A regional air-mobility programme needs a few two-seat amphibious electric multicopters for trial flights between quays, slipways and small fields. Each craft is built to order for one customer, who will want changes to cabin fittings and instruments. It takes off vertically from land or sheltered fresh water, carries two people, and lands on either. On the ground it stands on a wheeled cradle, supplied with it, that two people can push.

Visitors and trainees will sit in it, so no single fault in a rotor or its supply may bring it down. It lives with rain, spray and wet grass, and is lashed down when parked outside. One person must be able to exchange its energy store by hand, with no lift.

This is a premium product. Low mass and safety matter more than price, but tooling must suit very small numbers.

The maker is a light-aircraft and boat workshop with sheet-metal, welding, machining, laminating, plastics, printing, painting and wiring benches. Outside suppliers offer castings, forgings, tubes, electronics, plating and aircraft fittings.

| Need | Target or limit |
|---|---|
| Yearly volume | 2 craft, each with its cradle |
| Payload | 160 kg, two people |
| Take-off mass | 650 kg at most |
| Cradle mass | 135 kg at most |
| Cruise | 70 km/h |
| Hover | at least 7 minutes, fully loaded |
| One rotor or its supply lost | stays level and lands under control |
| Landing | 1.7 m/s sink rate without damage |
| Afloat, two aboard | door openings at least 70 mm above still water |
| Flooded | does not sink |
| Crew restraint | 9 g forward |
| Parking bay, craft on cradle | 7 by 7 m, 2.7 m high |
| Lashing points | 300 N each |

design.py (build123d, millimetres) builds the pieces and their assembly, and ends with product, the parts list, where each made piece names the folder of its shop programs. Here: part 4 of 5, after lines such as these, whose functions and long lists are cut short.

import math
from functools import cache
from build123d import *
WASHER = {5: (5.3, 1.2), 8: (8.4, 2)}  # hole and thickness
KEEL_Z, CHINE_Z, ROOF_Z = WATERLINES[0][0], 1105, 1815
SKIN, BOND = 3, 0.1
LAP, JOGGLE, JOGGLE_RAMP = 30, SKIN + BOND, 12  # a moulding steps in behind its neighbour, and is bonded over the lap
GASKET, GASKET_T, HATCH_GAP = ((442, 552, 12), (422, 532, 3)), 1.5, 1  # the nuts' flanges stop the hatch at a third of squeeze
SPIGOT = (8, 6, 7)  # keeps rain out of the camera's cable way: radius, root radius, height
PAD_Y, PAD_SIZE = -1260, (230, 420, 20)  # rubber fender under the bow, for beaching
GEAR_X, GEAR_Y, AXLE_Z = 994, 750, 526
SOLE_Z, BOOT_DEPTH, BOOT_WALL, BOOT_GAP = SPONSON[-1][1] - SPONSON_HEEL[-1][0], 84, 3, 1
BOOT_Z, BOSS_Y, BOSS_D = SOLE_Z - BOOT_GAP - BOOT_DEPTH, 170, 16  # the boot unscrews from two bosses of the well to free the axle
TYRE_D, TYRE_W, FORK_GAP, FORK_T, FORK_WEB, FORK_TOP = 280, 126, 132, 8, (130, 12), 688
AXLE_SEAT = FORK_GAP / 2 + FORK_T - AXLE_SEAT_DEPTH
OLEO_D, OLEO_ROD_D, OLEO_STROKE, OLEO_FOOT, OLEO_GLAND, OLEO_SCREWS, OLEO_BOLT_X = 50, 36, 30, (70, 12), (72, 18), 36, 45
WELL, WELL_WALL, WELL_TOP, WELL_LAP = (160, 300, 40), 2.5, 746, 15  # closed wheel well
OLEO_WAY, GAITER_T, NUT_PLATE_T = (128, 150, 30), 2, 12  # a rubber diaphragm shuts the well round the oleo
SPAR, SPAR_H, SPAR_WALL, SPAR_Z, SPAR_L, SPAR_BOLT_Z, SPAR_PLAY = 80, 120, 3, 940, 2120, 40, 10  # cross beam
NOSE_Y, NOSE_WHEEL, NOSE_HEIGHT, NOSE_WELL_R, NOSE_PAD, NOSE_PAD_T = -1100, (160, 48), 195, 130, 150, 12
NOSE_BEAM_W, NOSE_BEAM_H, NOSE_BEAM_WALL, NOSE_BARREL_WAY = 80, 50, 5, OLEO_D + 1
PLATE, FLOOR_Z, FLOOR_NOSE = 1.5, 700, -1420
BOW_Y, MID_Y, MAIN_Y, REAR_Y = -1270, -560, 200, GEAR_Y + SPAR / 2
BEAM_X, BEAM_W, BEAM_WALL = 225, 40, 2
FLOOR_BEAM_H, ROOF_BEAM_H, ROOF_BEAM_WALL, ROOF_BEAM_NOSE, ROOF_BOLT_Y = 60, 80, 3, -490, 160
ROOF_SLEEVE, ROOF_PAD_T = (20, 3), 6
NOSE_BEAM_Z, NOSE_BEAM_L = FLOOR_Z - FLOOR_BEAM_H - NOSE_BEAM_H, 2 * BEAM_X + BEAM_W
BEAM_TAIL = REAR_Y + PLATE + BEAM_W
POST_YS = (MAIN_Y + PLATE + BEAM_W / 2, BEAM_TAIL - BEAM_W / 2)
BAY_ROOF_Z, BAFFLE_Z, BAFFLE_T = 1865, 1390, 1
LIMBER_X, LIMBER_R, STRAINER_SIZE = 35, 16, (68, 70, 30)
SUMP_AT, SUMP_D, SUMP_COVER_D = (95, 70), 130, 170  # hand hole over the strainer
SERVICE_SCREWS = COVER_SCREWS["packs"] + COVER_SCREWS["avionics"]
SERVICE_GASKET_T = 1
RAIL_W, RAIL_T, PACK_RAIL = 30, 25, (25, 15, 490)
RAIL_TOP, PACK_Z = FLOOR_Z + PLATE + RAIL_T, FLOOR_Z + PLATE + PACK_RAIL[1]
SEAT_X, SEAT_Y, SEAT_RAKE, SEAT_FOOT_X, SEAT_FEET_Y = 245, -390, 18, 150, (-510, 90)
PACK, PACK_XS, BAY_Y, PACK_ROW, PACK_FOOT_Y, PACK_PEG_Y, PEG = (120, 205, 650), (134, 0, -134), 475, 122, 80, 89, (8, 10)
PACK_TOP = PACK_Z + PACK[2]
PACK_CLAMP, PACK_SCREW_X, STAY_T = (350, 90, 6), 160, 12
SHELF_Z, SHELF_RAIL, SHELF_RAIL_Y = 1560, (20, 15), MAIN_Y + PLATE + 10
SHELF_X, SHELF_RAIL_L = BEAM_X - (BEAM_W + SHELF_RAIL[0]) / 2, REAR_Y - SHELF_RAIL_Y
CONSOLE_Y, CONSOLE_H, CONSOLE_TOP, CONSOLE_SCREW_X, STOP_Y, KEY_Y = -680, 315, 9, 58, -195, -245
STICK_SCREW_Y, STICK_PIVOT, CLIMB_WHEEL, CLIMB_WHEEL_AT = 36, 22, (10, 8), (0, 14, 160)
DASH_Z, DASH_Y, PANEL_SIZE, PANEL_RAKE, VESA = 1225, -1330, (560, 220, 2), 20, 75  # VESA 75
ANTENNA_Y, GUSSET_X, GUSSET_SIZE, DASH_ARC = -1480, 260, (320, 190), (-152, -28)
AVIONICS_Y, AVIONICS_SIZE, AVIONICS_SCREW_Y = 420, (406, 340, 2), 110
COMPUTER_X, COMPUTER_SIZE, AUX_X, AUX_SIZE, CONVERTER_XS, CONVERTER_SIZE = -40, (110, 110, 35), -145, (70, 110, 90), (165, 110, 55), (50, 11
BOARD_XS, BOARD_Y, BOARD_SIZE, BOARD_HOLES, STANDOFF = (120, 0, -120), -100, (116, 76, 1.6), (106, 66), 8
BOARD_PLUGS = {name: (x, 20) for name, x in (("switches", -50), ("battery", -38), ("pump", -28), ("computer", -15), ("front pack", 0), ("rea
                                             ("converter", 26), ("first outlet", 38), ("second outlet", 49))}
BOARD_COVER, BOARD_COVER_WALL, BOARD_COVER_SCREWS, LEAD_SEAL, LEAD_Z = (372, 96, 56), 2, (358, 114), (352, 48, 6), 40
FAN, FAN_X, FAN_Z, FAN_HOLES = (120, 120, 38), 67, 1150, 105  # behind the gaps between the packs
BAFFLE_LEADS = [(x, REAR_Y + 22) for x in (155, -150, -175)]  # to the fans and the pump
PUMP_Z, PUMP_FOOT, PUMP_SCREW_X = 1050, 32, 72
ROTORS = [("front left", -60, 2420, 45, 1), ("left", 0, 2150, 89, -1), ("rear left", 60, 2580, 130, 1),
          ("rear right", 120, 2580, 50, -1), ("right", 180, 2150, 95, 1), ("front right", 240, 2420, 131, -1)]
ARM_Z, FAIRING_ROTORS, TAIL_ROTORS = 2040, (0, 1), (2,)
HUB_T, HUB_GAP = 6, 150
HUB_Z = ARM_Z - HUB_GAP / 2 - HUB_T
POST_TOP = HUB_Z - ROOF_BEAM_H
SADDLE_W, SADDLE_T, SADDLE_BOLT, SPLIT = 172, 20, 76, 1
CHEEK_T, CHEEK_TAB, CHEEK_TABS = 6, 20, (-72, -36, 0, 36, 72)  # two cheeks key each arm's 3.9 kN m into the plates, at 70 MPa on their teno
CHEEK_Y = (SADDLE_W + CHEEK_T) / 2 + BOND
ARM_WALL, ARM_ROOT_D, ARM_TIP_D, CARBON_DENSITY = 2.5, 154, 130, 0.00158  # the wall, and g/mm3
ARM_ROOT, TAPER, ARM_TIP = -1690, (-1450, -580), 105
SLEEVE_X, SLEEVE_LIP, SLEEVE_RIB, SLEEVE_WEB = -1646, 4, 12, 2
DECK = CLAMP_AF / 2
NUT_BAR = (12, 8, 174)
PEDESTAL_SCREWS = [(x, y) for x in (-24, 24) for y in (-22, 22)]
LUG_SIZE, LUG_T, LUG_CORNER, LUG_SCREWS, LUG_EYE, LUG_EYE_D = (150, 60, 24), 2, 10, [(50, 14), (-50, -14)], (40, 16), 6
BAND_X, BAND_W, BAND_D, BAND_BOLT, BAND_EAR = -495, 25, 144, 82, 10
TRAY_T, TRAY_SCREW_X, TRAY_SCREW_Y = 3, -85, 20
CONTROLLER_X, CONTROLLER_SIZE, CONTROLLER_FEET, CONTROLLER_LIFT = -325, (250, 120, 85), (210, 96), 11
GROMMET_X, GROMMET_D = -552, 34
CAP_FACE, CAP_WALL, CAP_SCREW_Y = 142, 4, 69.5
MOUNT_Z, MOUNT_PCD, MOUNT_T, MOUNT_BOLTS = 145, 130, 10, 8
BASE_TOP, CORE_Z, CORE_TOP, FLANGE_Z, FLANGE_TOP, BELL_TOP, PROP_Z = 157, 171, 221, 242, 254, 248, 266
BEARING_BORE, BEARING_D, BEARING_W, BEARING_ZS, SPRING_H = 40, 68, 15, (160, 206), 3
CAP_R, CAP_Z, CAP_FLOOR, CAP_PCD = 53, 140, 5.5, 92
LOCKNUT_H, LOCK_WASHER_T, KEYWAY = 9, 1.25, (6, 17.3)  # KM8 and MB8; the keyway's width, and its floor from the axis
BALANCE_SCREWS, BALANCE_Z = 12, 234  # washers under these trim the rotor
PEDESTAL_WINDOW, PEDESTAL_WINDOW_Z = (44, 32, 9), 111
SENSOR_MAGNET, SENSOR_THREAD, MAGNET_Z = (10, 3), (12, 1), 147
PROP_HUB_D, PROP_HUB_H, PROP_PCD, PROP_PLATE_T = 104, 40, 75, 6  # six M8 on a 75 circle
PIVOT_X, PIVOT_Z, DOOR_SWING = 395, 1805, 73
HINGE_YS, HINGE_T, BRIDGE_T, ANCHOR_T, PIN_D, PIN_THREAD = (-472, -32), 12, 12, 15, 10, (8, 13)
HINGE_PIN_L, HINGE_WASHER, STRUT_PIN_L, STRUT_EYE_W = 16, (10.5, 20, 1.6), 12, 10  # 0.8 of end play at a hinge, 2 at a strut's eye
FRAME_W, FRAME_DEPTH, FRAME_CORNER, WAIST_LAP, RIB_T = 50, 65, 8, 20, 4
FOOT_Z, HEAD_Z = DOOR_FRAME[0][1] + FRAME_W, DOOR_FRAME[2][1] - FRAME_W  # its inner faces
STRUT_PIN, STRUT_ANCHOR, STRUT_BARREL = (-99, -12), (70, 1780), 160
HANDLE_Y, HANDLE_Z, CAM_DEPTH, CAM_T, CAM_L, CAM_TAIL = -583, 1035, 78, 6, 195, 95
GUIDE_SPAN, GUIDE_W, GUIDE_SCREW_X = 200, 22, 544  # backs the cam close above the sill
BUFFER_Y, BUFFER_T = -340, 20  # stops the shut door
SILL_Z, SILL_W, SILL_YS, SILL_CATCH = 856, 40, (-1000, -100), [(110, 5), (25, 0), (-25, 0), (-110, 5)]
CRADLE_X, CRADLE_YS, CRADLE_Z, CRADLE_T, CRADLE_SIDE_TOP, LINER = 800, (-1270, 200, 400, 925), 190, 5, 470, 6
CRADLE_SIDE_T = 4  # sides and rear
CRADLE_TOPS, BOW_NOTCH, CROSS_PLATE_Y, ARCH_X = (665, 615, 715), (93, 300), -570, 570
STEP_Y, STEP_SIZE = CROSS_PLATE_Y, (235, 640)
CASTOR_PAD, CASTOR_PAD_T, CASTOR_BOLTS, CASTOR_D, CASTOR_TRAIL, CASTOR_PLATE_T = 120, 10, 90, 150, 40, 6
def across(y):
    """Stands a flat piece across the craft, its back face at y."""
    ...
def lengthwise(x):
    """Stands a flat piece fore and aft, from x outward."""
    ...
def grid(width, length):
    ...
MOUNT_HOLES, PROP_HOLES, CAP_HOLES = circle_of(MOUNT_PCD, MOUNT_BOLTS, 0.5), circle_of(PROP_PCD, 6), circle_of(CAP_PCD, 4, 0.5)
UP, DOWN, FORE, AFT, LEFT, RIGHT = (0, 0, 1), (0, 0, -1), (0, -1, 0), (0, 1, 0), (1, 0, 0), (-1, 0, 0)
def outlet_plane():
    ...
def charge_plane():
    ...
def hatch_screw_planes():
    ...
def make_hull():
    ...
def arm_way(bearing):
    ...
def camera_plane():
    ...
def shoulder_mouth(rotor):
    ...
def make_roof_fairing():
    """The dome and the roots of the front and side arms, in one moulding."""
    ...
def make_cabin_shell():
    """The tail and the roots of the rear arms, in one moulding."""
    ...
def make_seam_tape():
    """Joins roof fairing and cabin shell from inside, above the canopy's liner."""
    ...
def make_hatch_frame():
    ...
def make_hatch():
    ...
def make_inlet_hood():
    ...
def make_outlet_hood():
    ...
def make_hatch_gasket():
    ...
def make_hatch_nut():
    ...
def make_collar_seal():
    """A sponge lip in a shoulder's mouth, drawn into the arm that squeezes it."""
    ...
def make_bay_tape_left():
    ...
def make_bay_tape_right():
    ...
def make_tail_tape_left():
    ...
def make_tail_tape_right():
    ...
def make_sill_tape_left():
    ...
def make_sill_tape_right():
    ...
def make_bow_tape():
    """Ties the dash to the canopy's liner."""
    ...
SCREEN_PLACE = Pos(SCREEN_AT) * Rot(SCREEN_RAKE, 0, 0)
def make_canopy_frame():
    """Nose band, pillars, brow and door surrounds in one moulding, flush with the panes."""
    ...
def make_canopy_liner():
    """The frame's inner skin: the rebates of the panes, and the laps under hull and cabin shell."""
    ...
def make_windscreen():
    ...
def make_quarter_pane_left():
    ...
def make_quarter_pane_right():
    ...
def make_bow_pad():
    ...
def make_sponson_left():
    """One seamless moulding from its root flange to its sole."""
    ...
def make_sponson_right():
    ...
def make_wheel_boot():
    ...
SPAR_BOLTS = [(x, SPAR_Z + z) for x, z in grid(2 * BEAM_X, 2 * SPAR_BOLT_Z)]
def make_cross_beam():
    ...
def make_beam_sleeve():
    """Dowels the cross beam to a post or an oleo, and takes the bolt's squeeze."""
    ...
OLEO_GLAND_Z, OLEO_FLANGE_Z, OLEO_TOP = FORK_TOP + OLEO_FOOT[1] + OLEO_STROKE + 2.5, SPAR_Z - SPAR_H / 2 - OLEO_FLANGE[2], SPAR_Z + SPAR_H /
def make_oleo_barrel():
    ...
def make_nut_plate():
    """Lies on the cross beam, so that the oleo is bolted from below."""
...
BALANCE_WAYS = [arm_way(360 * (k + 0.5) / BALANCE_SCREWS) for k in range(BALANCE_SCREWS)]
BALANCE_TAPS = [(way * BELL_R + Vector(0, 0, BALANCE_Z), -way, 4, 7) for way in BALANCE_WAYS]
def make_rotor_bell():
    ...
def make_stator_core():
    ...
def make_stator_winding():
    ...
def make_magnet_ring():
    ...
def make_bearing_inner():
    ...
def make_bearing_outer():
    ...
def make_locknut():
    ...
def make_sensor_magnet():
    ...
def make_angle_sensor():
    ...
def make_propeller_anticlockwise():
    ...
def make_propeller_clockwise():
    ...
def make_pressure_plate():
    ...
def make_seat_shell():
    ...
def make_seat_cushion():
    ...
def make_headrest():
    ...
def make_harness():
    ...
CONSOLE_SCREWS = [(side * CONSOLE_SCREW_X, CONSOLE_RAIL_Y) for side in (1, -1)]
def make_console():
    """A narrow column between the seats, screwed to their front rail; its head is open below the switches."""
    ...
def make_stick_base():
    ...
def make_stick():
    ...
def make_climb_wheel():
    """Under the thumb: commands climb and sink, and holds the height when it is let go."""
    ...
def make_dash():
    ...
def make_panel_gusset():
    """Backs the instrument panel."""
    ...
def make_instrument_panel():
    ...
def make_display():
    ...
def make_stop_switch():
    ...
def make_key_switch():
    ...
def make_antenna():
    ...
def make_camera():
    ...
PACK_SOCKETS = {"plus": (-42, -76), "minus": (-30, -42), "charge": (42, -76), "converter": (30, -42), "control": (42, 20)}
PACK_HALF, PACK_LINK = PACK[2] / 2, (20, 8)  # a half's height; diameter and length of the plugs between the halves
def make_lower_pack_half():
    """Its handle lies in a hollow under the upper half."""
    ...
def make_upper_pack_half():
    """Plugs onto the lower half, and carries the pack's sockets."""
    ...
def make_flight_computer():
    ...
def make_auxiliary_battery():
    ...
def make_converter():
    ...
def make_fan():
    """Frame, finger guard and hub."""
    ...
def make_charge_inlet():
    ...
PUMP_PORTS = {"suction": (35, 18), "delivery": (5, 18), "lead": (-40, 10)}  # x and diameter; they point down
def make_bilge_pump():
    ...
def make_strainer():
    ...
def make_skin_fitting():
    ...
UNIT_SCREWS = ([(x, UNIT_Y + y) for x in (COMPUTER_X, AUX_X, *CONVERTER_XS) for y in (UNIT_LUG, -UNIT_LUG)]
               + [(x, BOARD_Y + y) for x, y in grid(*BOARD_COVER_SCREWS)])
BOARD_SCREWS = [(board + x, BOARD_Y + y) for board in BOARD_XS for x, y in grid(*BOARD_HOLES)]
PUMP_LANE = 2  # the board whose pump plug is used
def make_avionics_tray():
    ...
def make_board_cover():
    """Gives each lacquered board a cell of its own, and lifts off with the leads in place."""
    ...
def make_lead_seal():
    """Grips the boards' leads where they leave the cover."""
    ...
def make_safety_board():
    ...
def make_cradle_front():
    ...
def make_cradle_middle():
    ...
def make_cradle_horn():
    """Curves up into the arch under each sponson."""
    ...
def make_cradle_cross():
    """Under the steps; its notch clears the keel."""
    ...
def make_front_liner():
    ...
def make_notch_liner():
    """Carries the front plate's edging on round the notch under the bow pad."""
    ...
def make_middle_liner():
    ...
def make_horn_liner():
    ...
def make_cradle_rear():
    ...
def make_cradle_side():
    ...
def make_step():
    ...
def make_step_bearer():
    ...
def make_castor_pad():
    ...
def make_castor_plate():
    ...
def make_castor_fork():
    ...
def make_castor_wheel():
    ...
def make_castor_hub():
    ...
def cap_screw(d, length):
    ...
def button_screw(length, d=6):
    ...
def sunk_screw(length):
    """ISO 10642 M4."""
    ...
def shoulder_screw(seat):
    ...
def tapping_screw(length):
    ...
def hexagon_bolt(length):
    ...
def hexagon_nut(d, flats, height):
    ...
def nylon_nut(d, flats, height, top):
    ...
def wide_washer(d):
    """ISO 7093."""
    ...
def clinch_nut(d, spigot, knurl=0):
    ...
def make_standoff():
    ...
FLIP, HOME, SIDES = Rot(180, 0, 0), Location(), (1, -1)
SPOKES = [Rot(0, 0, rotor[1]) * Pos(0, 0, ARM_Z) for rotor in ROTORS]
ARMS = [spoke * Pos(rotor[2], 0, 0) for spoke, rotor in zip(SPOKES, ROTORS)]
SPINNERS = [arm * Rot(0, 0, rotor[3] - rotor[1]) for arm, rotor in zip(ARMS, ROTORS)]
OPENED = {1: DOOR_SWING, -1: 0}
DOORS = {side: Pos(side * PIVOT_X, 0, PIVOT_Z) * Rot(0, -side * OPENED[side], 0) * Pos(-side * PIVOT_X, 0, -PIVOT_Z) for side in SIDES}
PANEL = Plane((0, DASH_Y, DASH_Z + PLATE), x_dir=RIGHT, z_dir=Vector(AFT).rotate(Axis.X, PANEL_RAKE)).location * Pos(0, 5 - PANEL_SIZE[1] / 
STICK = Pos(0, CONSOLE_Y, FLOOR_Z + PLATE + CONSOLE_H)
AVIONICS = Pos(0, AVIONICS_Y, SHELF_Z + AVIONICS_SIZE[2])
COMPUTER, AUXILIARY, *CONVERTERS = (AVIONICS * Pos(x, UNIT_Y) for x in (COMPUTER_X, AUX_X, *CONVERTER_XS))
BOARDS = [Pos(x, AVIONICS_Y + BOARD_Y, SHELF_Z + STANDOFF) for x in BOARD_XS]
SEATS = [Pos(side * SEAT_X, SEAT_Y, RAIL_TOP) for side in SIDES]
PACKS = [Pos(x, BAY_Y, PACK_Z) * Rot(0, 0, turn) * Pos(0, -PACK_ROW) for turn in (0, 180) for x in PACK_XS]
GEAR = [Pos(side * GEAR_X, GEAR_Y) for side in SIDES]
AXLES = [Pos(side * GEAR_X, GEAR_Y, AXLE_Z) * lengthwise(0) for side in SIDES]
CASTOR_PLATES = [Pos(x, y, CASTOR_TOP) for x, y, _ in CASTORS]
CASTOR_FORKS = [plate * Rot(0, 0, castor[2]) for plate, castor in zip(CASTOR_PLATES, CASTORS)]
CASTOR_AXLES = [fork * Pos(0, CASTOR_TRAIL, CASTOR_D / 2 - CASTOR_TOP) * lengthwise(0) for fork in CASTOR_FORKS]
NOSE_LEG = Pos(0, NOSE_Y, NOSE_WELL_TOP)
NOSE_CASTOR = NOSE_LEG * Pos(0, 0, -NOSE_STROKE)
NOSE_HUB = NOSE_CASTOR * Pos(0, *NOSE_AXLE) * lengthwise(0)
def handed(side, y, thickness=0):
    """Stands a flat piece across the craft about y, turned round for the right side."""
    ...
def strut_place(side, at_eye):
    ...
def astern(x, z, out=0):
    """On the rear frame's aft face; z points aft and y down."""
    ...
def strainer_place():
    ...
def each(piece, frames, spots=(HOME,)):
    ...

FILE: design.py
def at_height(spots, z, turn=HOME):
    return [Pos(x, y, z) * turn for x, y in spots]


def point(place, *local):
    return (place * Pos(*local or (0, 0, 0))).position


def heading(place, way):
    return point(place, *way) - point(place)


def lead(d, corners, finish="black rubber"):
    """A cable along a line of corners, bent round each."""
    p = [Vector(c) for c in corners]
    ways = [(b - a).normalized() for a, b in zip(p, p[1:])]
    run = [(p[0], ways[0])]
    for k in range(1, len(p) - 1):
        back = min(3.5 * d * math.tan(math.radians(ways[k - 1].get_angle(ways[k])) / 2) + 1, 0.49 * min((p[k] - p[k - 1]).length, (p[k + 1] - p[k]).length))
        run += [(p[k] - ways[k - 1] * back, ways[k - 1]), (p[k] + ways[k] * back, ways[k])]
    return {"d": d, "finish": finish, "through": [["airframe", list(at), list(way)] for at, way in (*run, (p[-1], ways[-1]))]}


def above(at, z):
    return Vector(at.X, at.Y, z)


def computer_plug(x, row):
    return point(COMPUTER, x, 20 * row - 40, COMPUTER_SIZE[2])


def pack_plug(k, name):
    return point(PACKS[k], *PACK_SOCKETS[name], PACK[2] + 10)


def from_board(lane, name, top):
    """From a plug, aft through the lead seal, and up to the height top."""
    plug, level = point(BOARDS[lane], *BOARD_PLUGS[name], BOARD_SIZE[2]), SHELF_Z + AVIONICS_SIZE[2] + LEAD_Z
    out = Vector(plug.X, AVIONICS_Y + BOARD_Y + BOARD_COVER[1] / 2 + 22 + 6 * (list(BOARD_PLUGS).index(name) % 3) + 18 * lane, level)
    return [plug, above(plug, level), out, above(out, top)]


def down_to(end, route):
    return [*route, above(end, Vector(route[-1]).Z), end]


def under_shelf(route, x, y, low):
    """Carries a route on, over the tray's aft edge and down to the height low."""
    return [*route, (x, y, Vector(route[-1]).Z), (x, y, low)]


def gland(name):
    end, y, z, _ = GLANDS[name]
    return Vector(CONTROLLER_X + end * (CONTROLLER_SIZE[0] / 2 + GLAND_L), y, z)


def arm_cables(k):
    """Power pair from its own pack, CAN lead and bonding lead to the controller; phase, sensor and thermistor leads on to the motor."""
    arm, bearing, side = ARMS[k], ROTORS[k][1], SIDES[k // 3]
    way = arm_way(bearing)
    aside = 35 * math.copysign(1, way.X * way.Y if bearing % 180 else side)
    stud = point(SPOKES[k], saddle_radii(bearing)[0], math.copysign(SADDLE_BOLT, aside), HUB_Z - ARM_Z - 8)
    feeds = {"earth": (22 * side, [stud, above(stud, HUB_Z - 35)])}
    for name, (x, z, _) in loom_leads(k).items():
        if name == "bus":
            plug = computer_plug(30 + 15 * side, LANES[k] // 2 + 2)
            route = [plug, above(plug, LOOM_Z + z), (x, MAIN_Y + 120, LOOM_Z + z)]
        else:
            plug, low, y = pack_plug(k, name), PACK_TOP + 105 - 55 * (k // 3) + 18 * (k % 3) + 9 * (name == "plus"), REAR_Y - 62 + 10 * LANES[k]
            route = [plug, above(plug, low), (x, y, low), (x, y, LOOM_Z + z)]
        feeds[name] = (x, route)
    for name, (x, route) in feeds.items():
        (u, y), level, end = GROMMET_LEADS[name], 36 - 2 * abs(x), gland(name)
        riser, out, dip = point(SPOKES[k], (x + aside * way.Y) / way.X, aside, level), GROMMET_X + u, -2.5 * u
        yield lead(GLANDS[name][3], [*down_to(riser, route), point(SPOKES[k], 500, aside, level),
                                     *[point(arm, *p) for p in ((-900, 4 * y, level), (-750, 4 * y, dip), (out, y, dip), (out, y, end.Z), end)]])
    for (x, y), phase, finish in zip(PHASE_VENTS, "UVW", ("red rubber", "black rubber", "red rubber")):
        yield lead(8, [point(arm, *p) for p in (gland(phase), (x, y, gland(phase).Z), (x, y, CORE_Z - 9))], finish)
    yield lead(4, [point(arm, x, y, PEDESTAL_WINDOW_Z) for x, y in ((-9.5, 0), (-58, 0), (-88, gland("sensor").Y), tuple(gland("sensor"))[:2])])
    plug, beside, (x, y) = gland("thermistor"), CONTROLLER_SIZE[1] / 2 + 5, THERMISTOR_VENT
    yield lead(6, [point(arm, *p) for p in (plug, plug + Vector(-60, 0), (plug.X - 60, beside, DECK + 12), (-190, beside, DECK + 12), (x, y, MOUNT_Z - 25), (x, y, CORE_Z - 9))])
    if not bearing % 180:
        (x, z, d), riser = ROOF_LEADS[f"{ROTORS[k][0]} light"], point(SPOKES[k], 25, -aside, -40)
        route = [*from_board(1 - side, "first outlet", LOOM_Z + z), (x, MAIN_Y + 60, LOOM_Z + z), (x, MAIN_Y - 50, LOOM_Z + z)]
        yield lead(d, [*down_to(riser, route), *[point(arm, *p) for p in ((-300, -aside, -40), (0, 0, 0), (CAP_FACE - 18, 0, 0))]])


def lane_cables(lane):
    """A board's leads to auxiliary battery, computer, converter and two packs; the converter's feed; the packs' charging leads."""
    edge, top = AVIONICS_Y + AVIONICS_SIZE[1] / 2, SHELF_Z + 120
    for name, end, height in (("battery", point(AUXILIARY, 20 - 20 * lane, -35, AUX_SIZE[2]), top + 18), ("computer", computer_plug(10 - 25 * lane, 0), top),
                              ("converter", point(CONVERTERS[lane], 0, -35, CONVERTER_SIZE[2]), top - 36)):
        yield lead(5, down_to(end, from_board(lane, name, height + 6 * lane)))
    for row, name in enumerate(("front pack", "rear pack")):
        end, route = pack_plug(lane + 3 * row, "control"), from_board(lane, name, top + 40)
        yield lead(5, down_to(end, under_shelf(route, route[-1].X, edge + 40, SHELF_Z - 26 - 6 * row)))
        plug, pin = pack_plug(lane + 3 * row, "charge"), point(charge_plane().location, 10 - 10 * lane, 10 * row - 5, -35)
        low = SHELF_Z - 40 - 50 * row
        yield lead(6, [plug, above(plug, low), (plug.X, REAR_Y - 60, low), (pin.X, 950 + 20 * row, low), (pin.X, 950 + 20 * row, pin.Z - 35), pin], "orange rubber")
    feed = point(CONVERTERS[lane], 0, 35, CONVERTER_SIZE[2])
    yield lead(5, down_to(pack_plug(lane + 3, "converter"), under_shelf([feed, above(feed, top - 50)], feed.X, edge + 12, SHELF_Z - 50)), "orange rubber")


def cabin_cables():
    for n, (name, x) in enumerate(FLOOR_LEADS.items()):
        top, floor, wall = SHELF_Z + 212 - 6 * n, FLOOR_LOOM_Z, FLOOR_LOOM_X + x
        if name.startswith("switches"):
            start = from_board(int(name[-1]) - 1, "switches", top)
            finish = [(x, CONSOLE_Y - 140, floor), point(STICK, x, -140, -30), point(STICK, x / 2 + 2, STOP_Y + 10, -30)]
        elif name == "stick":
            start, finish = [plug := computer_plug(-45, 2), above(plug, top)], [(x, CONSOLE_Y, floor), point(STICK, x, 0, -50)]
        else:
            display, supply = name.startswith("display"), name.endswith("supply")
            plug, pin = computer_plug(-45, 3 + display), 6 * supply - 3
            start = from_board(1, "first outlet" if display else "second outlet", top) if supply else [plug, above(plug, top)]
            ends = [point(PANEL, -pin, 0, -70), point(PANEL, -pin, 0, PANEL_SIZE[2])] if display else [Vector(pin, ANTENNA_Y, z) for z in (1150, DASH_Z + PLATE)]
            finish = [(x, ends[0].Y, floor), (x, ends[0].Y, 950), *ends]
        yield lead(5, [*start, (wall, start[-1].Y, top), (wall, MAIN_Y + 60, top), (wall, MAIN_Y + 60, floor), (wall, MAIN_Y - 160 + x / 2, floor),
                       (x, -220 + x / 2, floor), *finish])
    yield lead(6, [point(STICK, 0, y, -30) for y in (STOP_Y - 11, KEY_Y + 11)])
    (x, z, d), (socket, bend) = ROOF_LEADS["camera"], (camera_plane().offset(height).origin for height in (SPIGOT[2] + 1, -LAP))
    yield lead(d, down_to(computer_plug(-15, 2), [socket, bend, above(bend, 1920), (x, -300, 1920), (x, MAIN_Y - 80, LOOM_Z + z), (x, MAIN_Y + 80, LOOM_Z + z)]))


def tail_cables():
    """Leads to the fans and the pump, and the pump's hoses."""
    port = {name: point(astern(0, PUMP_Z), x, 40, PUMP_FOOT) for name, (x, _) in PUMP_PORTS.items()}
    top, outlet = SHELF_Z + 166, outlet_plane().location
    for (x, y), lane, plug in zip(BAFFLE_LEADS, (0, 2, PUMP_LANE), ("second outlet", "second outlet", "pump")):
        end = port["lead"] if plug == "pump" else Vector(math.copysign(FAN_X + FAN[0] / 2, x), y, FAN_Z)
        route = under_shelf(from_board(lane, plug, top), x, y, end.Z - 40 * (plug == "pump"))
        yield lead(5, down_to(end, route) if plug == "pump" else [*route, end])
    low = above(port["delivery"], 860)
    yield lead(14, [port["delivery"], low, low + Vector(20, 100), point(outlet, 0, 0, -110), point(outlet, 0, 0, -25)], "white plastic")
    sump = [point(strainer_place(), 0, STRAINER_SIZE[1] / 2 + run, STRAINER_SIZE[2] / 2) for run in (0, 25)]
    yield lead(14, [*sump, *[(LIMBER_X, y, limber_z(y) + 3) for y in (MAIN_Y, 330, 480, 640, REAR_Y, REAR_Y + 75)], (LIMBER_X, REAR_Y + 75, 760),
                    above(port["suction"], 900), port["suction"]], "white plastic")


# ======== Lists for the works
def copies(name, count, lot=0):
    """Names of the lot-th run of count copies."""
    return [f"{name}-{lot * count + n + 1}" for n in range(count)]


def put(names, way=None, travel=60, place=HOME):
    names = [names] if isinstance(names, str) else names
    return {"put": names, "from": list(heading(place, way)), "travel": travel} if way else {"put": names}


def steer(names, *moves, place=HOME):
    """Brings copies in by several straight moves, listed from their place outward."""
    return {**put(names), "path": [list(heading(place, move)) for move in moves]}


def poured(name):
    return {**put(name), "in_place": "poured"}


def aside(name, *steps):
    return {"group": name, "steps": list(steps)}


def made(material, finish, *names, **more):
    return {name: {"folder": name.lower().replace(" ", "_"), "material": material, "finish": finish, **more} for name in names}


def bought(what, finish, material, grams, *threads):
    return {"bought": what, "finish": finish, "material": material, "grams": grams, **({"threads": list(threads)} if threads else {})}


def thread(male, d, pitch, z0, z1, at=(0, 0)):
    return {"male": male, "d": d, "pitch": pitch, "from": [*at, z0], "to": [*at, z1]}


def arm_steps(k):
    """Builds motor and arm k on the bench."""
    n, arm = k + 1, ARMS[k]
    lower, upper = ([f"Bearing inner ring-{2 * k + b}", f"Bearing outer ring-{2 * k + b}"] for b in (1, 2))
    return [
        aside(f"bell {n}", put(f"Rotor bell-{n}"), put(f"Magnet ring-{n}", DOWN, 80),
              *[put(name, way, 20, SPINNERS[k]) for name, way in zip(copies("Balance screw", BALANCE_SCREWS, k), BALANCE_WAYS)]),
        aside(f"motor {n}", put(f"Stator carrier-{n}"), put(f"Bearing liner-{n}", DOWN, 90), put(copies("Lead grommet", 4, k), DOWN), put(lower, DOWN),
              put([f"Bearing spacer-{n}", f"Bearing spring-{n}"], UP), put(upper, UP), put([f"Stator core-{n}", f"Stator winding-{n}"], UP, 70), put(f"Motor shaft-{n}", UP, 100),
              *[put(f"{name}-{n}", DOWN) for name in ("Lock washer", "Locknut", "Magnet holder", "Sensor magnet", "Bearing cap")],
              put(copies("Bearing cap screw", 4, k), DOWN), put(f"Angle sensor-{n}", DOWN), put(f"@bell {n}", UP, 150)),
        aside(f"controller {n}", put(f"Controller-{n}"), put(f"Controller tray-{n}", DOWN), put(copies("Controller screw", 4, k), DOWN)),
        aside(f"arm {n}", put(f"Arm tube-{n}"), put(f"Grommet-{n}", UP), put(copies("Nut bar", 2, k), LEFT, 220, arm),
              put(f"Tip clamp-{n}", LEFT, 230, arm), put(copies("Tip screw", 4, 2 * k), AFT, 30, arm), put(copies("Tip screw", 4, 2 * k + 1), FORE, 30, arm),
              put(f"Tie down lug-{n}", DOWN), put(copies("Lug screw", 2, k), DOWN), put(f"Upper band-{n}", UP, 100), put(f"Lower band-{n}", DOWN, 100),
              put(copies("Band screw", 2, k), UP, 100), put(f"@controller {n}", UP), put(copies("Tray screw", 4, k), UP, 120), put(f"Pedestal-{n}", UP, 120),
              put(copies("Pedestal screw", 4, k), UP, 120), put(f"@motor {n}", UP, 100),
              *[steer(copies("Motor bolt", MOUNT_BOLTS // 2, 2 * k + half), (0, 0, -25), (0, side * 300, 0), place=arm) for half, side in enumerate(SIDES)],
              put(f"@cap {n}", LEFT, 60, arm), put(copies("End cap screw", 2, k), LEFT, 100, arm)),
    ]


def door_steps(k):
    """Builds door k and hangs it, standing as it does in the product."""
    n, side, hand = k + 1, SIDES[k], ("left", "right")[k]
    door, lock, inserts = DOORS[side], LOCKS[k], copies("Frame insert", len(INSERTS), k)
    inward, outward, doorway = (-side, 0, 0), (side, 0, 0), (2000, 0, 0)
    under_roof = [(0, 50, 0), (0, 0, -290), (side * 1500, 0, 0)]
    return [
        aside(f"{hand} door", put(f"Door frame {hand}-1"), put(inserts[:4], UP, 70, door), put(inserts[4:], DOWN, 70, door), put(f"Door skin {hand}-1", outward, 200, door),
              put(f"Waist rail {hand}-1", inward, 300, door), put(f"Door pane {hand}-1", outward, 200, door),
              put([f"Lock barrel-{n}", f"Door handle-{n}"], UP, 120, lock), put(f"Lock nut-{n}", DOWN, 120, lock)),
        *[steer(names, *under_roof) for names in (copies("Hinge washer", 4, k)[::2], copies("Hinge arm", 2, k), copies("Hinge washer", 4, k)[1::2], copies("Hinge pin", 2, k),
                                                  [f"Strut barrel-{n}", f"Strut rod-{n}"], [f"Anchor pin-{n}", f"Strut pin-{n}"])],
        steer(f"@{hand} door", heading(door, (side * 62, 0, 0)), (side * 1000, 0, 0)), steer(copies("Hinge screw", 4, k), heading(door, (0, 0, -40)), (0, 0, -290), doorway),
        *[steer(f"{name}-{n}", heading(lock, (0, 0, -20)), (0, 0, -300 if OPENED[side] else 300), doorway) for name in ("Latch cam", "Cam washer", "Cam screw")],
        *[steer(names, heading(door, (0, 0, 40)), (0, 0, -300 if OPENED[side] else 400), doorway)
          for names in (f"Cam guide-{n}", copies("Guide screw", 2, k))],
    ]


def gear_steps(k):
    """Slides sponson k over the cross beam, and fits oleo and wheel from below."""
    n, side, hand = k + 1, SIDES[k], ("left", "right")[k]
    return [
        put(f"Beam seal {hand}-1", (side, 0, 0), 650), put(f"Beam plug-{n}", (side, 0, 0)), put(copies("Beam sleeve", 2, k + 2), UP, 150), put(f"Nut plate-{n}", UP),
        aside(f"sponson {n}", put(f"Sponson {hand}-1"), put(f"Wheel well-{n}", DOWN, 200)), put(f"@sponson {n}", (side, 0, 0), 800), poured(f"Sponson foam {hand}-1"),
        put([f"Oleo barrel-{n}", f"Oleo rod-{n}"], DOWN, 520), put(copies("Oleo bolt", 2, k), DOWN, 520), put(f"Oleo gaiter-{n}", DOWN, 260),
        aside(f"fork {n}", put(f"Fork web-{n}"), put(copies("Fork plate", 2, k), DOWN)),
        put(f"@fork {n}", DOWN, 240), put(copies("Fork screw", 4, k), DOWN, 250),
        put([f"Wheel-{n}", f"Wheel sleeve-{n}"], DOWN, 200), put(f"Axle bolt-{n}", LEFT, 175), put(f"Axle nut-{n}", RIGHT, 25), put(f"Wheel boot-{n}", DOWN, 170),
        put(copies("Boot screw", 2, k), DOWN),
    ]


def pack_step(k, half):
    """In by the left door and behind the seats, through the service opening, and down on its pegs."""
    x, y, _ = point(PACKS[k])
    return steer(f"{half} pack half-{k + 1}", (0, 0, 90), *[(-x, 0, 0)] * (abs(x) > 1), (0, -y - 10, 0), (0, 0, -80), (340, 0, 0), (0, 0, 240), (420, 0, 0), (0, 0, -100), (800, 0, 0))


ROOT_TUBES = [f"{kind} root tube-{n}" for kind, n in (("Front", 1), ("Side", 1), ("Rear", 1), ("Rear", 2), ("Side", 2), ("Front", 2))]
TIP_FITTINGS = ["Blanking plug-1", "Navigation light-1", "Blanking plug-2", "Blanking plug-3", "Navigation light-2", "Blanking plug-4"]
HANDS = list(zip((1, 2), SIDES, ("left", "right")))
SHEET, BAR, STEEL, LAMINATE = "aluminium 5052-H32", "aluminium 6061-T6", "mild steel S235", "fabric"
WHITE, BLACK, GREY, BRIGHT, TINTED = "#ece9e2 paint", "#141416 paint", "#8c8984 paint", "aluminium", "#20242a clear"

if __name__ == "__main__":
    LOCKS = [DOORS[side] * handle_plane(side).location for side in SIDES]
    HANDLES = [lock * Rot(0, 0, 90 * bool(OPENED[side])) for lock, side in zip(LOCKS, SIDES)]
    HINGES = [DOORS[side] * handed(side, y, HINGE_T) * Pos(PIVOT_X, PIVOT_Z) for side in SIDES for y in HINGE_MIDDLES]
    PIN, CROSSWISE, ALONG_ARM = Rot(-90, 0, 0), Rot(0, 0, 90) * across(0), Rot(0, 90, 0)
    NUT_BAR_Y = math.sqrt((ARM_TIP_D / 2 - ARM_WALL) ** 2 - (NUT_BAR[0] / 2) ** 2) - NUT_BAR[1] / 2
    GUIDE_SCREWS = [DOORS[side] * Pos(side * GUIDE_SCREW_X, y, FOOT_Z) for side in SIDES for y in GUIDE_SCREW_YS]
    HATCH_NUTS = [plane.location for plane in hatch_screw_planes()]
    BEAM_NUTS = [astern(x, z, -PLATE - SPAR) * FLIP for x, z in SPAR_BOLTS]
    BEAM_BOLTS, OLEO_BOLTS = [astern(x, z, BEAM_W) for x, z in SPAR_BOLTS], [gear * Pos(s * OLEO_BOLT_X, 0) for gear in GEAR for s in SIDES]
    RAIL_NUTS, CONSOLE = at_height(RAIL_BOLTS, FLOOR_Z - FLOOR_BEAM_H, FLIP), Pos(0, CONSOLE_Y, FLOOR_Z + PLATE)
    ON_WASHER, SERVICE_Y = [Pos(0, 0, WASHER[8][1])], MAIN_Y - 0.8 * SERVICE_GASKET_T
    saddle, panel_nut, small_nut, pin, stop_nut = make_root_saddle(), hexagon_nut(22, 27, 5), clinch_nut(5, 0.9), shoulder_screw(STRUT_PIN_L), nylon_nut(8, 13, 6.8, 9.2)

    assembly = Compound(children=[
        across(CRADLE_YS[0] + CRADLE_T) * make_cradle_front(),  # Cradle front-1
        across(CROSS_PLATE_Y + CRADLE_T / 2) * make_cradle_cross(),  # Cradle cross-1
        across(CRADLE_YS[1] + CRADLE_T) * make_cradle_middle(),  # Cradle middle-1
        across(CRADLE_YS[2] + CRADLE_T) * make_cradle_horn(),  # Cradle horn-1
        across(CRADLE_YS[3] + CRADLE_SIDE_T) * make_cradle_rear(),  # Cradle rear-1
        *each(make_cradle_side(), [lengthwise(CRADLE_X - CRADLE_T), lengthwise(CRADLE_T - CRADLE_SIDE_T - CRADLE_X)]),  # Cradle side
        *each(make_front_liner(), [handed(side, CRADLE_YS[0] + CRADLE_T / 2, CRADLE_T) for side in SIDES]),  # Front liner
        across(CRADLE_YS[0] + CRADLE_T) * make_notch_liner(),  # Notch liner-1
        *each(make_middle_liner(), [handed(side, CRADLE_YS[1] + CRADLE_T / 2, CRADLE_T) for side in SIDES]),  # Middle liner
        *each(make_horn_liner(), [handed(side, CRADLE_YS[2] + CRADLE_T / 2, CRADLE_T) for side in SIDES]),  # Horn liner
        *each(make_step(), [Pos(side * (CRADLE_X - CRADLE_T - STEP_SIZE[0] / 2), STEP_Y, CRADLE_SIDE_TOP - CRADLE_T) for side in SIDES]),  # Step
        *each(make_step_bearer(), [Pos(side * (CRADLE_X - CRADLE_T), 0, CRADLE_SIDE_TOP - CRADLE_T) * handed(-side, STEP_Y + s * (STEP_SIZE[1] / 2 - 15), CRADLE_T)
                                   for side in SIDES for s in SIDES]),  # Step bearer
        *each(make_castor_pad(), CASTOR_PLATES),  # Castor pad
        *each(make_castor_plate(), CASTOR_PLATES),  # Castor plate
        *each(make_castor_fork(), CASTOR_FORKS),  # Castor fork
        *each(make_castor_hub(), CASTOR_AXLES),  # Castor hub
        *each(make_castor_wheel(), CASTOR_AXLES),  # Castor wheel
        *each(cap_screw(8, 16), CASTOR_PLATES, at_height(grid(CASTOR_BOLTS, CASTOR_BOLTS), -CASTOR_PLATE_T, FLIP)),  # Castor screw

        HOME * make_hull(),  # Hull-1
        HOME * make_cabin_shell(),  # Cabin shell-1
        HOME * make_roof_fairing(),  # Roof fairing-1
        HOME * make_seam_tape(),  # Seam tape-1
        HOME * make_canopy_frame(),  # Canopy frame-1
        HOME * make_canopy_liner(),  # Canopy liner-1
        *each(make_collar_seal(), [shoulder_mouth(k).location for k in range(len(ROTORS))]),  # Collar seal
        HOME * make_bow_tape(),  # Bow tape-1
        HOME * make_sill_tape_left(),  # Sill tape left-1
        HOME * make_sill_tape_right(),  # Sill tape right-1
        HOME * make_bay_tape_left(),  # Bay tape left-1
        HOME * make_bay_tape_right(),  # Bay tape right-1
        HOME * make_tail_tape_left(),  # Tail tape left-1
        HOME * make_tail_tape_right(),  # Tail tape right-1
        SCREEN_PLACE * make_windscreen(),  # Windscreen-1
        HOME * make_quarter_pane_left(),  # Quarter pane left-1
        HOME * make_quarter_pane_right(),  # Quarter pane right-1
        HOME * make_hatch_frame(),  # Hatch frame-1
        HOME * make_hatch(),  # Hatch-1
        HOME * make_inlet_hood(),  # Inlet hood-1
        HOME * make_outlet_hood(),  # Outlet hood-1
        HOME * make_hatch_gasket(),  # Hatch gasket-1
        *each(make_hatch_nut(), HATCH_NUTS),  # Hatch nut
        *each(cap_screw(5, 12), HATCH_NUTS, [Pos(0, 0, HATCH_GAP + SKIN)]),  # Hatch screw
        HOME * make_camera(),  # Camera-1
        Pos(0, PAD_Y, KEEL_Z - PAD_SIZE[2]) * make_bow_pad(),  # Bow pad-1
        Pos(0, NOSE_Y, NOSE_BEAM_Z + NOSE_BEAM_H / 2) * lengthwise(-NOSE_BEAM_L / 2) * make_nose_beam(),  # Nose beam-1
        NOSE_LEG * make_nose_pad(),  # Nose pad-1
        HOME * make_nose_well(),  # Nose well-1
        NOSE_LEG * make_nose_barrel(),  # Nose barrel-1
        NOSE_CASTOR * make_nose_swivel(),  # Nose swivel-1
        NOSE_CASTOR * make_nose_fork(),  # Nose fork-1
        NOSE_HUB * make_nose_wheel(),  # Nose wheel-1
        *each(cap_screw(8, 20), [NOSE_LEG], at_height(grid(CASTOR_BOLTS, CASTOR_BOLTS), -CASTOR_PLATE_T, FLIP)),  # Nose screw
        HOME * make_sponson_left(),  # Sponson left-1
        HOME * make_sponson_right(),  # Sponson right-1
        *each(make_wheel_boot(), GEAR, [Pos(0, 0, BOOT_Z)]),  # Wheel boot
        *each(tapping_screw(13), GEAR, [Pos(0, s * BOSS_Y, BOOT_Z) * FLIP for s in SIDES]),  # Boot screw
        *each(make_wheel_well(), GEAR, [Pos(0, 0, SOLE_Z)]),  # Wheel well
        *each(make_oleo_gaiter(), GEAR, [Pos(0, 0, WELL_TOP - WELL_WALL - GAITER_T)]),  # Oleo gaiter
        HOME * make_sponson_foam_left(),  # Sponson foam left-1
        HOME * make_sponson_foam_right(),  # Sponson foam right-1
        *each(make_oleo_barrel(), GEAR),  # Oleo barrel
        *each(make_oleo_rod(), GEAR, [Pos(0, 0, FORK_TOP)]),  # Oleo rod
        *each(make_fork_web(), GEAR, [Pos(0, 0, FORK_TOP - FORK_WEB[1])]),  # Fork web
        *each(hexagon_bolt(25), GEAR, at_height(grid(OLEO_SCREWS, OLEO_SCREWS), FORK_TOP - FORK_WEB[1], FLIP)),  # Fork screw
        *each(make_beam_sleeve(), BEAM_BOLTS + [bolt * Pos(0, 0, SPAR_Z + SPAR_H / 2) for bolt in OLEO_BOLTS], [FLIP]),  # Beam sleeve
        *each(make_nut_plate(), GEAR, [Pos(0, 0, SPAR_Z + SPAR_H / 2)]),  # Nut plate
        *each(cap_screw(8, 160), OLEO_BOLTS, [Pos(0, 0, OLEO_FLANGE_Z) * FLIP]),  # Oleo bolt
        HOME * make_beam_seal_left(),  # Beam seal left-1
        HOME * make_beam_seal_right(),  # Beam seal right-1
        *each(wide_washer(8), BEAM_BOLTS + BEAM_NUTS),  # Beam washer
        *each(cap_screw(8, 140), BEAM_BOLTS, ON_WASHER),  # Beam bolt
        *each(stop_nut, BEAM_NUTS, ON_WASHER),  # Beam nut
        *each(make_beam_plug(), [Pos(side * SPAR_L / 2, GEAR_Y, SPAR_Z) * Rot(0, side * 90, 0) for side in SIDES]),  # Beam plug
        Pos(0, GEAR_Y, SPAR_Z) * lengthwise(-SPAR_L / 2) * make_cross_beam(),  # Cross beam-1
        *each(make_fork_plate(), AXLES, [Rot(0, turn, 0) * Pos(0, 0, FORK_GAP / 2) for turn in (0, 180)]),  # Fork plate
        *each(make_wheel(), AXLES),  # Wheel
        *each(make_wheel_sleeve(), AXLES),  # Wheel sleeve
        *each(cap_screw(12, 160), AXLES, [Pos(0, 0, AXLE_SEAT)]),  # Axle bolt
        *each(nylon_nut(12, 18, 10.8, 14.4), AXLES, [FLIP * Pos(0, 0, AXLE_SEAT)]),  # Axle nut

        lengthwise(-PLATE / 2) * make_keel(),  # Keel-1
        across(BOW_Y + PLATE) * make_bow_bulkhead(),  # Bow bulkhead-1
        across(MID_Y + PLATE) * make_mid_bulkhead(),  # Mid bulkhead-1
        across(MAIN_Y + PLATE) * make_main_frame(),  # Main frame-1
        across(MAIN_Y) * make_service_gasket(),  # Service gasket-1
        across(SERVICE_Y) * make_service_cover(),  # Service cover-1
        across(MAIN_Y) * make_avionics_gasket(),  # Avionics gasket-1
        across(SERVICE_Y) * make_avionics_cover(),  # Avionics cover-1
        *each(small_nut, [across(MAIN_Y)], at_height(SERVICE_SCREWS, -PLATE, FLIP)),  # Service nut
        *each(cap_screw(5, 8), [across(SERVICE_Y)], at_height(SERVICE_SCREWS, PLATE)),  # Service screw
        across(MAIN_Y) * Pos(0, LOOM_Z) * make_loom_seal(),  # Loom seal-1
        across(MAIN_Y) * Pos(FLOOR_LOOM_X, FLOOR_LOOM_Z) * make_floor_seal(),  # Floor seal-1
        across(REAR_Y + PLATE) * make_rear_frame(),  # Rear frame-1
        *each(make_floor_beam(), [Pos(side * BEAM_X, 0, FLOOR_Z - FLOOR_BEAM_H / 2) * across(BEAM_TAIL) for side in SIDES]),  # Floor beam
        *each(make_post(), [Pos(side * BEAM_X, POST_YS[0], FLOOR_Z) for side in SIDES]),  # Post
        *each(make_rear_post(), [Pos(side * BEAM_X, POST_YS[1], FLOOR_Z) for side in SIDES]),  # Rear post
        *each(make_knee_brace(), [Pos(side * BEAM_X, 0) * brace_plane("knee").location for side in SIDES]),  # Knee brace
        *each(make_upper_brace(), [Pos(side * BEAM_X, 0) * brace_plane("upper").location for side in SIDES]),  # Upper brace
        *each(make_lower_brace(), [Pos(side * BEAM_X, 0) * brace_plane("lower").location for side in SIDES]),  # Lower brace
        *each(make_pack_stay(), [Pos(0, 0, PACK_TOP - STAY_T), Pos(0, 0, PACK_TOP) * Rot(0, 180, 0)]),  # Pack stay
        Pos(0, 0, BAY_ROOF_Z) * make_bay_roof(),  # Bay roof-1
        Pos(0, 0, BAFFLE_Z) * make_air_baffle(),  # Air baffle-1
        *each(make_baffle_grommet(), at_height(BAFFLE_LEADS, BAFFLE_Z)),  # Baffle grommet
        *each(make_roof_beam(), [Pos(side * BEAM_X, 0, POST_TOP + ROOF_BEAM_H / 2) * across(BEAM_TAIL) for side in SIDES]),  # Roof beam
        *each(make_shelf_rail(), [Pos(side * SHELF_X, 0, SHELF_Z - SHELF_RAIL[1] / 2) * across(SHELF_MIDDLE) for side in SIDES]),  # Shelf rail
        HOME * make_bow_foam_left(),  # Bow foam left-1
        HOME * make_bow_foam_right(),  # Bow foam right-1
        HOME * make_cabin_foam_left(),  # Cabin foam left-1
        HOME * make_cabin_foam_right(),  # Cabin foam right-1
        HOME * make_bay_foam_left(),  # Bay foam left-1
        HOME * make_bay_foam_right(),  # Bay foam right-1
        Pos(0, 0, FLOOR_Z) * make_cabin_floor(),  # Cabin floor-1
        Pos(*SUMP_AT, FLOOR_Z + PLATE) * make_sump_cover(),  # Sump cover-1
        *each(small_nut, [Pos(SUMP_AT)], at_height(SUMP_SCREWS, FLOOR_Z, FLIP)),  # Sump nut
        *each(cap_screw(5, 8), [Pos(SUMP_AT)], at_height(SUMP_SCREWS, FLOOR_Z + 2 * PLATE)),  # Sump screw
        Pos(0, 0, FLOOR_Z) * make_battery_deck(),  # Battery deck-1
        *each(make_seat_rail(), [Pos(0, SEAT_Y + y, RAIL_TOP - RAIL_T / 2) * CROSSWISE for y in SEAT_FEET_Y]),  # Seat rail
        *each(cap_screw(8, 100), at_height(RAIL_BOLTS, RAIL_TOP)),  # Rail bolt
        *each(make_rail_sleeve(), RAIL_NUTS, [FLIP]),  # Rail sleeve
        *each(wide_washer(8), RAIL_NUTS),  # Rail washer
        *each(stop_nut, RAIL_NUTS, ON_WASHER),  # Rail nut
        *each(make_pack_rail(), [Pos(0, BAY_Y + row * PACK_ROW + s * PACK_FOOT_Y, PACK_Z - PACK_RAIL[1] / 2) * CROSSWISE for row in SIDES for s in SIDES]),  # Pack rail

        Pos(0, 0, HUB_Z) * make_lower_hub_plate(),  # Lower hub plate-1
        Pos(0, 0, ARM_Z + HUB_GAP / 2) * make_upper_hub_plate(),  # Upper hub plate-1
        *[spoke * lengthwise(r - SADDLE_T / 2) * saddle for spoke, rotor in zip(SPOKES, ROTORS) for r in saddle_radii(rotor[1])],  # Root saddle
        *each(make_hub_cheek(), SOCKETS, [Pos(0, 0, ARM_Z) * across(s * CHEEK_Y + CHEEK_T / 2) for s in SIDES]),  # Hub cheek
        *each(make_cross_sleeve(), SOCKETS, [Pos(0, 0, HUB_Z + HUB_T)]),  # Cross sleeve
        Pos(0, 0, HUB_Z) * edge_grommet(HUB_WAY, HUB_T),  # Hub grommet-1
        *each(make_front_root_tube(), SPOKES[::5]),  # Front root tube
        *each(make_side_root_tube(), SPOKES[1::3]),  # Side root tube
        *each(make_rear_root_tube(), SPOKES[2:4]),  # Rear root tube
        *each(cap_screw(8, 170), at_height(HUB_BOLTS, HUB_Z, FLIP)),  # Hub bolt
        *each(clinch_nut(8, 2, 0.09), at_height(HUB_BOLTS, ARM_Z + HUB_GAP / 2 + HUB_T)),  # Hub nut
        *each(make_roof_sleeve(), at_height(ROOF_BOLTS, POST_TOP)),  # Roof sleeve
        *each(make_roof_pad(), at_height(ROOF_BOLTS, POST_TOP, FLIP)),  # Roof pad
        *each(make_hub_spacer(), at_height(ROOF_BOLTS, HUB_Z + HUB_T)),  # Hub spacer
        *each(cap_screw(12, 260), at_height(ROOF_BOLTS, POST_TOP - ROOF_PAD_T, FLIP)),  # Roof bolt
        *each(clinch_nut(12, 3, 0.09), at_height(ROOF_BOLTS, ARM_Z + HUB_GAP / 2 + HUB_T)),  # Roof nut
        *each(make_root_sleeve(), ARMS, [lengthwise(SLEEVE_X)]),  # Root sleeve

        *each(make_arm_tube(), ARMS),  # Arm tube
        *each(button_screw(16), ARMS, [plane.location for plane in ROOT_SCREW_PLANES]),  # Root screw
        *each(make_grommet(), ARMS, [Pos(GROMMET_X, 0, 0)]),  # Grommet
        *each(make_tip_clamp(), ARMS),  # Tip clamp
        *each(make_nut_bar(), ARMS, [turn * Pos(0, NUT_BAR_Y, 0) * ALONG_ARM for turn in (HOME, FLIP)]),  # Nut bar
        *each(button_screw(20), ARMS, [plane.offset(DECK - ARM_TIP_D / 2).location for plane in TIP_SCREW_PLANES]),  # Tip screw
        *each(make_tie_down_lug(), ARMS, [Pos(0, 0, -DECK) * FLIP]),  # Tie down lug
        *each(cap_screw(5, 10), ARMS, at_height(LUG_SCREWS, -DECK - LUG_T, FLIP)),  # Lug screw
        *each(make_upper_band(), ARMS, [lengthwise(BAND_X - BAND_W / 2)]),  # Upper band
        *each(make_lower_band(), ARMS, [FLIP * lengthwise(BAND_X - BAND_W / 2)]),  # Lower band
        *each(cap_screw(5, 20), ARMS, [Pos(BAND_X, side * BAND_BOLT, BAND_EAR) for side in SIDES]),  # Band screw
        *each(make_controller_tray(), ARMS, [Pos(0, 0, DECK)]),  # Controller tray
        *each(cap_screw(5, 10), ARMS, at_height(TRAY_SCREWS, DECK + TRAY_T)),  # Tray screw
        *each(make_controller(), ARMS, [Pos(CONTROLLER_X, 0, DECK + TRAY_T)]),  # Controller
        *each(cap_screw(5, 10), ARMS, at_height(CONTROLLER_SCREWS, DECK, FLIP)),  # Controller screw
        *each(make_end_cap(), ARMS),  # End cap
        *each(cap_screw(4, 12), ARMS, [Pos(ARM_TIP + CAP_WALL, side * CAP_SCREW_Y, 0) * ALONG_ARM for side in SIDES]),  # End cap screw
        *each(make_navigation_light(), ARMS[1::3], [lengthwise(CAP_FACE)]),  # Navigation light
        *each(make_blanking_plug(), [ARMS[k] for k in (0, 2, 3, 5)], [lengthwise(CAP_FACE)]),  # Blanking plug
        *each(panel_nut, ARMS, [lengthwise(CAP_FACE - CAP_WALL) * FLIP]),  # Light nut

        *each(make_pedestal(), ARMS),  # Pedestal
        *each(cap_screw(8, 20), ARMS, at_height(PEDESTAL_SCREWS, DECK + MOUNT_T)),  # Pedestal screw
        *each(make_stator_carrier(), ARMS),  # Stator carrier
        *each(hexagon_bolt(20), ARMS, at_height(MOUNT_HOLES, MOUNT_Z - MOUNT_T, FLIP)),  # Motor bolt
        *each(make_lead_grommet(), ARMS, at_height([THERMISTOR_VENT, *PHASE_VENTS], MOUNT_Z)),  # Lead grommet
        *each(make_bearing_liner(), ARMS),  # Bearing liner
        *each(make_bearing_spring(), ARMS, [Pos(0, 0, BEARING_ZS[1] - SPRING_H)]),  # Bearing spring
        *each(make_bearing_cap(), ARMS),  # Bearing cap
        *each(sunk_screw(16), ARMS, at_height(CAP_HOLES, CAP_Z, FLIP)),  # Bearing cap screw
        *each(make_angle_sensor(), ARMS, [Pos(0, 0, CAP_Z)]),  # Angle sensor
        *each(make_stator_core(), ARMS, [Pos(0, 0, CORE_Z)]),  # Stator core
        *each(make_stator_winding(), ARMS, [Pos(0, 0, CORE_Z)]),  # Stator winding
        *each(make_bearing_outer(), ARMS, [Pos(0, 0, z) for z in BEARING_ZS]),  # Bearing outer ring
        *each(make_bearing_inner(), SPINNERS, [Pos(0, 0, z) for z in BEARING_ZS]),  # Bearing inner ring
        *each(make_bearing_spacer(), SPINNERS, [Pos(0, 0, BEARING_ZS[0] + BEARING_W)]),  # Bearing spacer
        *each(make_motor_shaft(), SPINNERS),  # Motor shaft
        *each(make_lock_washer(), SPINNERS, [Pos(0, 0, BEARING_ZS[0] - LOCK_WASHER_T)]),  # Lock washer
        *each(make_locknut(), SPINNERS, [Pos(0, 0, BEARING_ZS[0] - LOCK_WASHER_T - LOCKNUT_H)]),  # Locknut
        *each(make_magnet_holder(), SPINNERS),  # Magnet holder
        *each(make_sensor_magnet(), SPINNERS, [Pos(0, 0, MAGNET_Z)]),  # Sensor magnet
        *each(make_rotor_bell(), SPINNERS),  # Rotor bell
        *each(button_screw(6, 4), SPINNERS, [Plane(at, z_dir=-way).location for at, way, _, _ in BALANCE_TAPS]),  # Balance screw
        *each(make_magnet_ring(), SPINNERS, [Pos(0, 0, CORE_Z)]),  # Magnet ring
        *each(make_propeller_anticlockwise(), SPINNERS[::2], [Pos(0, 0, PROP_Z)]),  # Propeller anticlockwise
        *each(make_propeller_clockwise(), SPINNERS[1::2], [Pos(0, 0, PROP_Z)]),  # Propeller clockwise
        *each(make_pressure_plate(), SPINNERS, [Pos(0, 0, PROP_Z + PROP_HUB_H)]),  # Pressure plate
        *each(cap_screw(8, 70), SPINNERS, at_height(PROP_HOLES, PROP_Z + PROP_HUB_H + PROP_PLATE_T)),  # Propeller bolt

        across(HINGE_YS[0]) * make_hinge_bridge(),  # Hinge bridge-1
        across(HINGE_YS[0] + ANCHOR_T) * make_anchor_pad(),  # Anchor pad-1
        *each(make_hinge_bracket(), [handed(side, HINGE_YS[1] - BRIDGE_T / 2, BRIDGE_T) for side in SIDES]),  # Hinge bracket
        *each(make_sill(), [Pos(0, 0, SILL_Z), Pos(0, 0, SILL_Z + RIB_T) * Rot(0, 180, 0)]),  # Sill
        *each(make_door_buffer(), [handed(side, BUFFER_Y, BUFFER_T) for side in SIDES]),  # Door buffer
        HOME * make_door_seal_left(),  # Door seal left-1
        HOME * make_door_seal_right(),  # Door seal right-1
        DOORS[1] * make_door_frame_left(),  # Door frame left-1
        DOORS[1] * make_door_skin_left(),  # Door skin left-1
        DOORS[1] * make_door_pane_left(),  # Door pane left-1
        DOORS[1] * make_waist_rail_left(),  # Waist rail left-1
        DOORS[-1] * make_door_frame_right(),  # Door frame right-1
        DOORS[-1] * make_door_skin_right(),  # Door skin right-1
        DOORS[-1] * make_door_pane_right(),  # Door pane right-1
        DOORS[-1] * make_waist_rail_right(),  # Waist rail right-1
        *each(make_frame_insert(), [DOORS[side] * Plane(at, z_dir=way).location for side in SIDES for at, way, _, _ in insert_holes(side)]),  # Frame insert
        *each(make_hinge_arm(), HINGES),  # Hinge arm
        *each(cap_screw(6, 40), HINGES, [Pos(hole[0]) * across(0) for hole in HINGE_HOLES]),  # Hinge screw
        *each(shoulder_screw(HINGE_PIN_L), [Pos(side * PIVOT_X, y + HINGE_PIN_L, PIVOT_Z) * PIN for side in SIDES for y in HINGE_YS]),  # Hinge pin
        *each(make_hinge_washer(), [Pos(side * PIVOT_X, y, PIVOT_Z) * PIN for side in SIDES for y in HINGE_YS], [HOME, Pos(0, 0, HINGE_PIN_L) * FLIP]),  # Hinge washer
        *each(make_strut_barrel(), [strut_place(side, False) for side in SIDES]),  # Strut barrel
        *each(make_strut_rod(), [strut_place(side, True) for side in SIDES]),  # Strut rod

        *each(pin, [Pos(side * STRUT_ANCHOR[0], HINGE_YS[0] + ANCHOR_T + STRUT_PIN_L, STRUT_ANCHOR[1]) * PIN for side in SIDES]),  # Anchor pin
        *each(pin, [Pos(side * strut_eye(OPENED[side]).X, HINGE_MIDDLES[0] + HINGE_T / 2 + STRUT_PIN_L, strut_eye(OPENED[side]).Y) * PIN for side in SIDES]),  # Strut pin
        *each(make_lock_barrel(), LOCKS),  # Lock barrel
        *each(panel_nut, LOCKS, [FLIP * Pos(0, 0, SKIN + 0.1)]),  # Lock nut
        *each(make_door_handle(), HANDLES),  # Door handle
        *each(make_latch_cam(), HANDLES, [Pos(0, 0, -CAM_DEPTH - CAM_T)]),  # Latch cam
        *each(wide_washer(5), HANDLES, [FLIP * Pos(0, 0, CAM_DEPTH + CAM_T)]),  # Cam washer
        *each(cap_screw(5, 12), HANDLES, [FLIP * Pos(0, 0, CAM_DEPTH + CAM_T + WASHER[5][1])]),  # Cam screw
        *each(make_cam_guide(), [DOORS[1] * Pos(0, 0, FOOT_Z), DOORS[-1] * Pos(0, 0, FOOT_Z + RIB_T) * Rot(0, 180, 0)]),  # Cam guide
        *each(cap_screw(6, 16), GUIDE_SCREWS, [Pos(0, 0, RIB_T)]),  # Guide screw

        *each(make_seat_shell(), SEATS),  # Seat shell
        *each(make_seat_cushion(), SEATS),  # Seat cushion
        *each(make_headrest(), SEATS),  # Headrest
        *each(make_harness(), SEATS),  # Harness
        *each(hexagon_bolt(20), SEATS, [Pos(s * SEAT_FOOT_X, y, 8) for s in SIDES for y in SEAT_FEET_Y]),  # Seat bolt
        CONSOLE * make_console(),  # Console-1
        *each(wide_washer(8), [CONSOLE], at_height(CONSOLE_SCREWS, RAIL_T + 8)),  # Console washer
        *each(hexagon_bolt(25), [CONSOLE], at_height(CONSOLE_SCREWS, RAIL_T + 8 + WASHER[8][1])),  # Console screw
        STICK * make_stick_base(),  # Stick base-1
        STICK * Pos(0, 0, STICK_PIVOT) * make_stick(),  # Stick-1
        STICK * Pos(0, 0, STICK_PIVOT) * Pos(CLIMB_WHEEL_AT) * ALONG_ARM * make_climb_wheel(),  # Climb wheel-1
        *each(tapping_screw(13), [STICK], [Pos(0, s * STICK_SCREW_Y, 4) for s in SIDES]),  # Stick screw
        Pos(0, 0, DASH_Z) * make_dash(),  # Dash-1
        Pos(0, ANTENNA_Y, DASH_Z + PLATE) * make_antenna(),  # Antenna-1
        PANEL * make_instrument_panel(),  # Instrument panel-1
        *each(make_panel_gusset(), [Pos(0, DASH_Y, DASH_Z) * lengthwise(s * GUSSET_X - PLATE / 2) for s in SIDES]),  # Panel gusset
        PANEL * Pos(0, 0, PANEL_SIZE[2]) * make_display(),  # Display-1
        *each(cap_screw(4, 12), [PANEL], at_height(grid(VESA, VESA), 0, FLIP)),  # Display screw
        STICK * Pos(0, STOP_Y) * make_stop_switch(),  # Stop switch-1
        STICK * Pos(0, KEY_Y) * make_key_switch(),  # Key switch-1
        *each(panel_nut, [STICK], [Pos(0, y, -CONSOLE_TOP) * FLIP for y in (STOP_Y, KEY_Y)]),  # Switch nut

        *each(make_lower_pack_half(), PACKS),  # Lower pack half
        *each(make_upper_pack_half(), PACKS, [Pos(0, 0, PACK_HALF)]),  # Upper pack half
        Pos(0, BAY_Y, PACK_TOP) * make_pack_clamp(),  # Pack clamp-1
        *each(cap_screw(8, 20), [Pos(side * PACK_SCREW_X, BAY_Y, PACK_TOP + PACK_CLAMP[2]) for side in SIDES]),  # Pack screw
        Pos(0, AVIONICS_Y, SHELF_Z) * make_avionics_tray(),  # Avionics tray-1
        *each(cap_screw(6, 16), [AVIONICS], at_height(grid(2 * SHELF_X, 2 * AVIONICS_SCREW_Y), 0)),  # Avionics screw
        COMPUTER * make_flight_computer(),  # Flight computer-1
        AUXILIARY * make_auxiliary_battery(),  # Auxiliary battery-1
        *each(make_converter(), CONVERTERS),  # Converter
        *each(small_nut, [AVIONICS], at_height(UNIT_SCREWS, -AVIONICS_SIZE[2], FLIP)),  # Unit nut
        *each(cap_screw(5, 10), [AVIONICS], at_height(UNIT_SCREWS, 3)),  # Unit screw
        *each(make_standoff(), [AVIONICS], at_height(BOARD_SCREWS, -AVIONICS_SIZE[2])),  # Standoff
        *each(make_safety_board(), BOARDS),  # Safety board
        *each(cap_screw(3, 6), BOARDS, at_height(grid(*BOARD_HOLES), BOARD_SIZE[2])),  # Board screw
        AVIONICS * Pos(0, BOARD_Y) * make_board_cover(),  # Board cover-1
        AVIONICS * across(BOARD_Y + BOARD_COVER[1] / 2) * make_lead_seal(),  # Lead seal-1
        *each(make_fan(), [astern(side * FAN_X, FAN_Z) for side in SIDES]),  # Fan
        *each(cap_screw(4, 45), [astern(x, z, FAN[2]) for x, z in FAN_SCREWS]),  # Fan screw
        *each(clinch_nut(4, 0.9), [astern(x, z, -PLATE) * FLIP for x, z in FAN_SCREWS]),  # Fan nut
        charge_plane().location * make_charge_inlet(),  # Charge inlet-1
        charge_plane().location * FLIP * Pos(0, 0, SKIN + 0.6) * hexagon_nut(40, 46, 6),  # Inlet nut-1
        astern(0, PUMP_Z) * make_bilge_pump(),  # Bilge pump-1
        strainer_place() * make_strainer(),  # Strainer-1
        *each(cap_screw(5, 12), [astern(x, z, 6) for x, z in PUMP_SCREWS]),  # Pump screw
        *each(small_nut, [astern(x, z, -PLATE) * FLIP for x, z in PUMP_SCREWS]),  # Pump nut
        outlet_plane().location * make_skin_fitting(),  # Skin fitting-1
        outlet_plane().location * FLIP * Pos(0, 0, SKIN + 0.3) * panel_nut,  # Fitting nut-1
    ])

    CASTOR, WHEEL, STATOR = "swivel castor 150 mm with brake, 300 kg", "aircraft wheel 11x5.00-5 with tyre and sealed bearings", "wound stator 240 x 50, 36 slots, 355 V, 170 N m and 46 kW peak at 2550 rpm, with thermistor"
    MOTOR_BEARING, STRUT, LOCK = "ball bearing 6008-2RS C3 40 x 68 x 15", "gas strut 8/18, 90 stroke, 400 N, with 10 mm eyes", "quarter-turn T-handle latch with detent, M22"
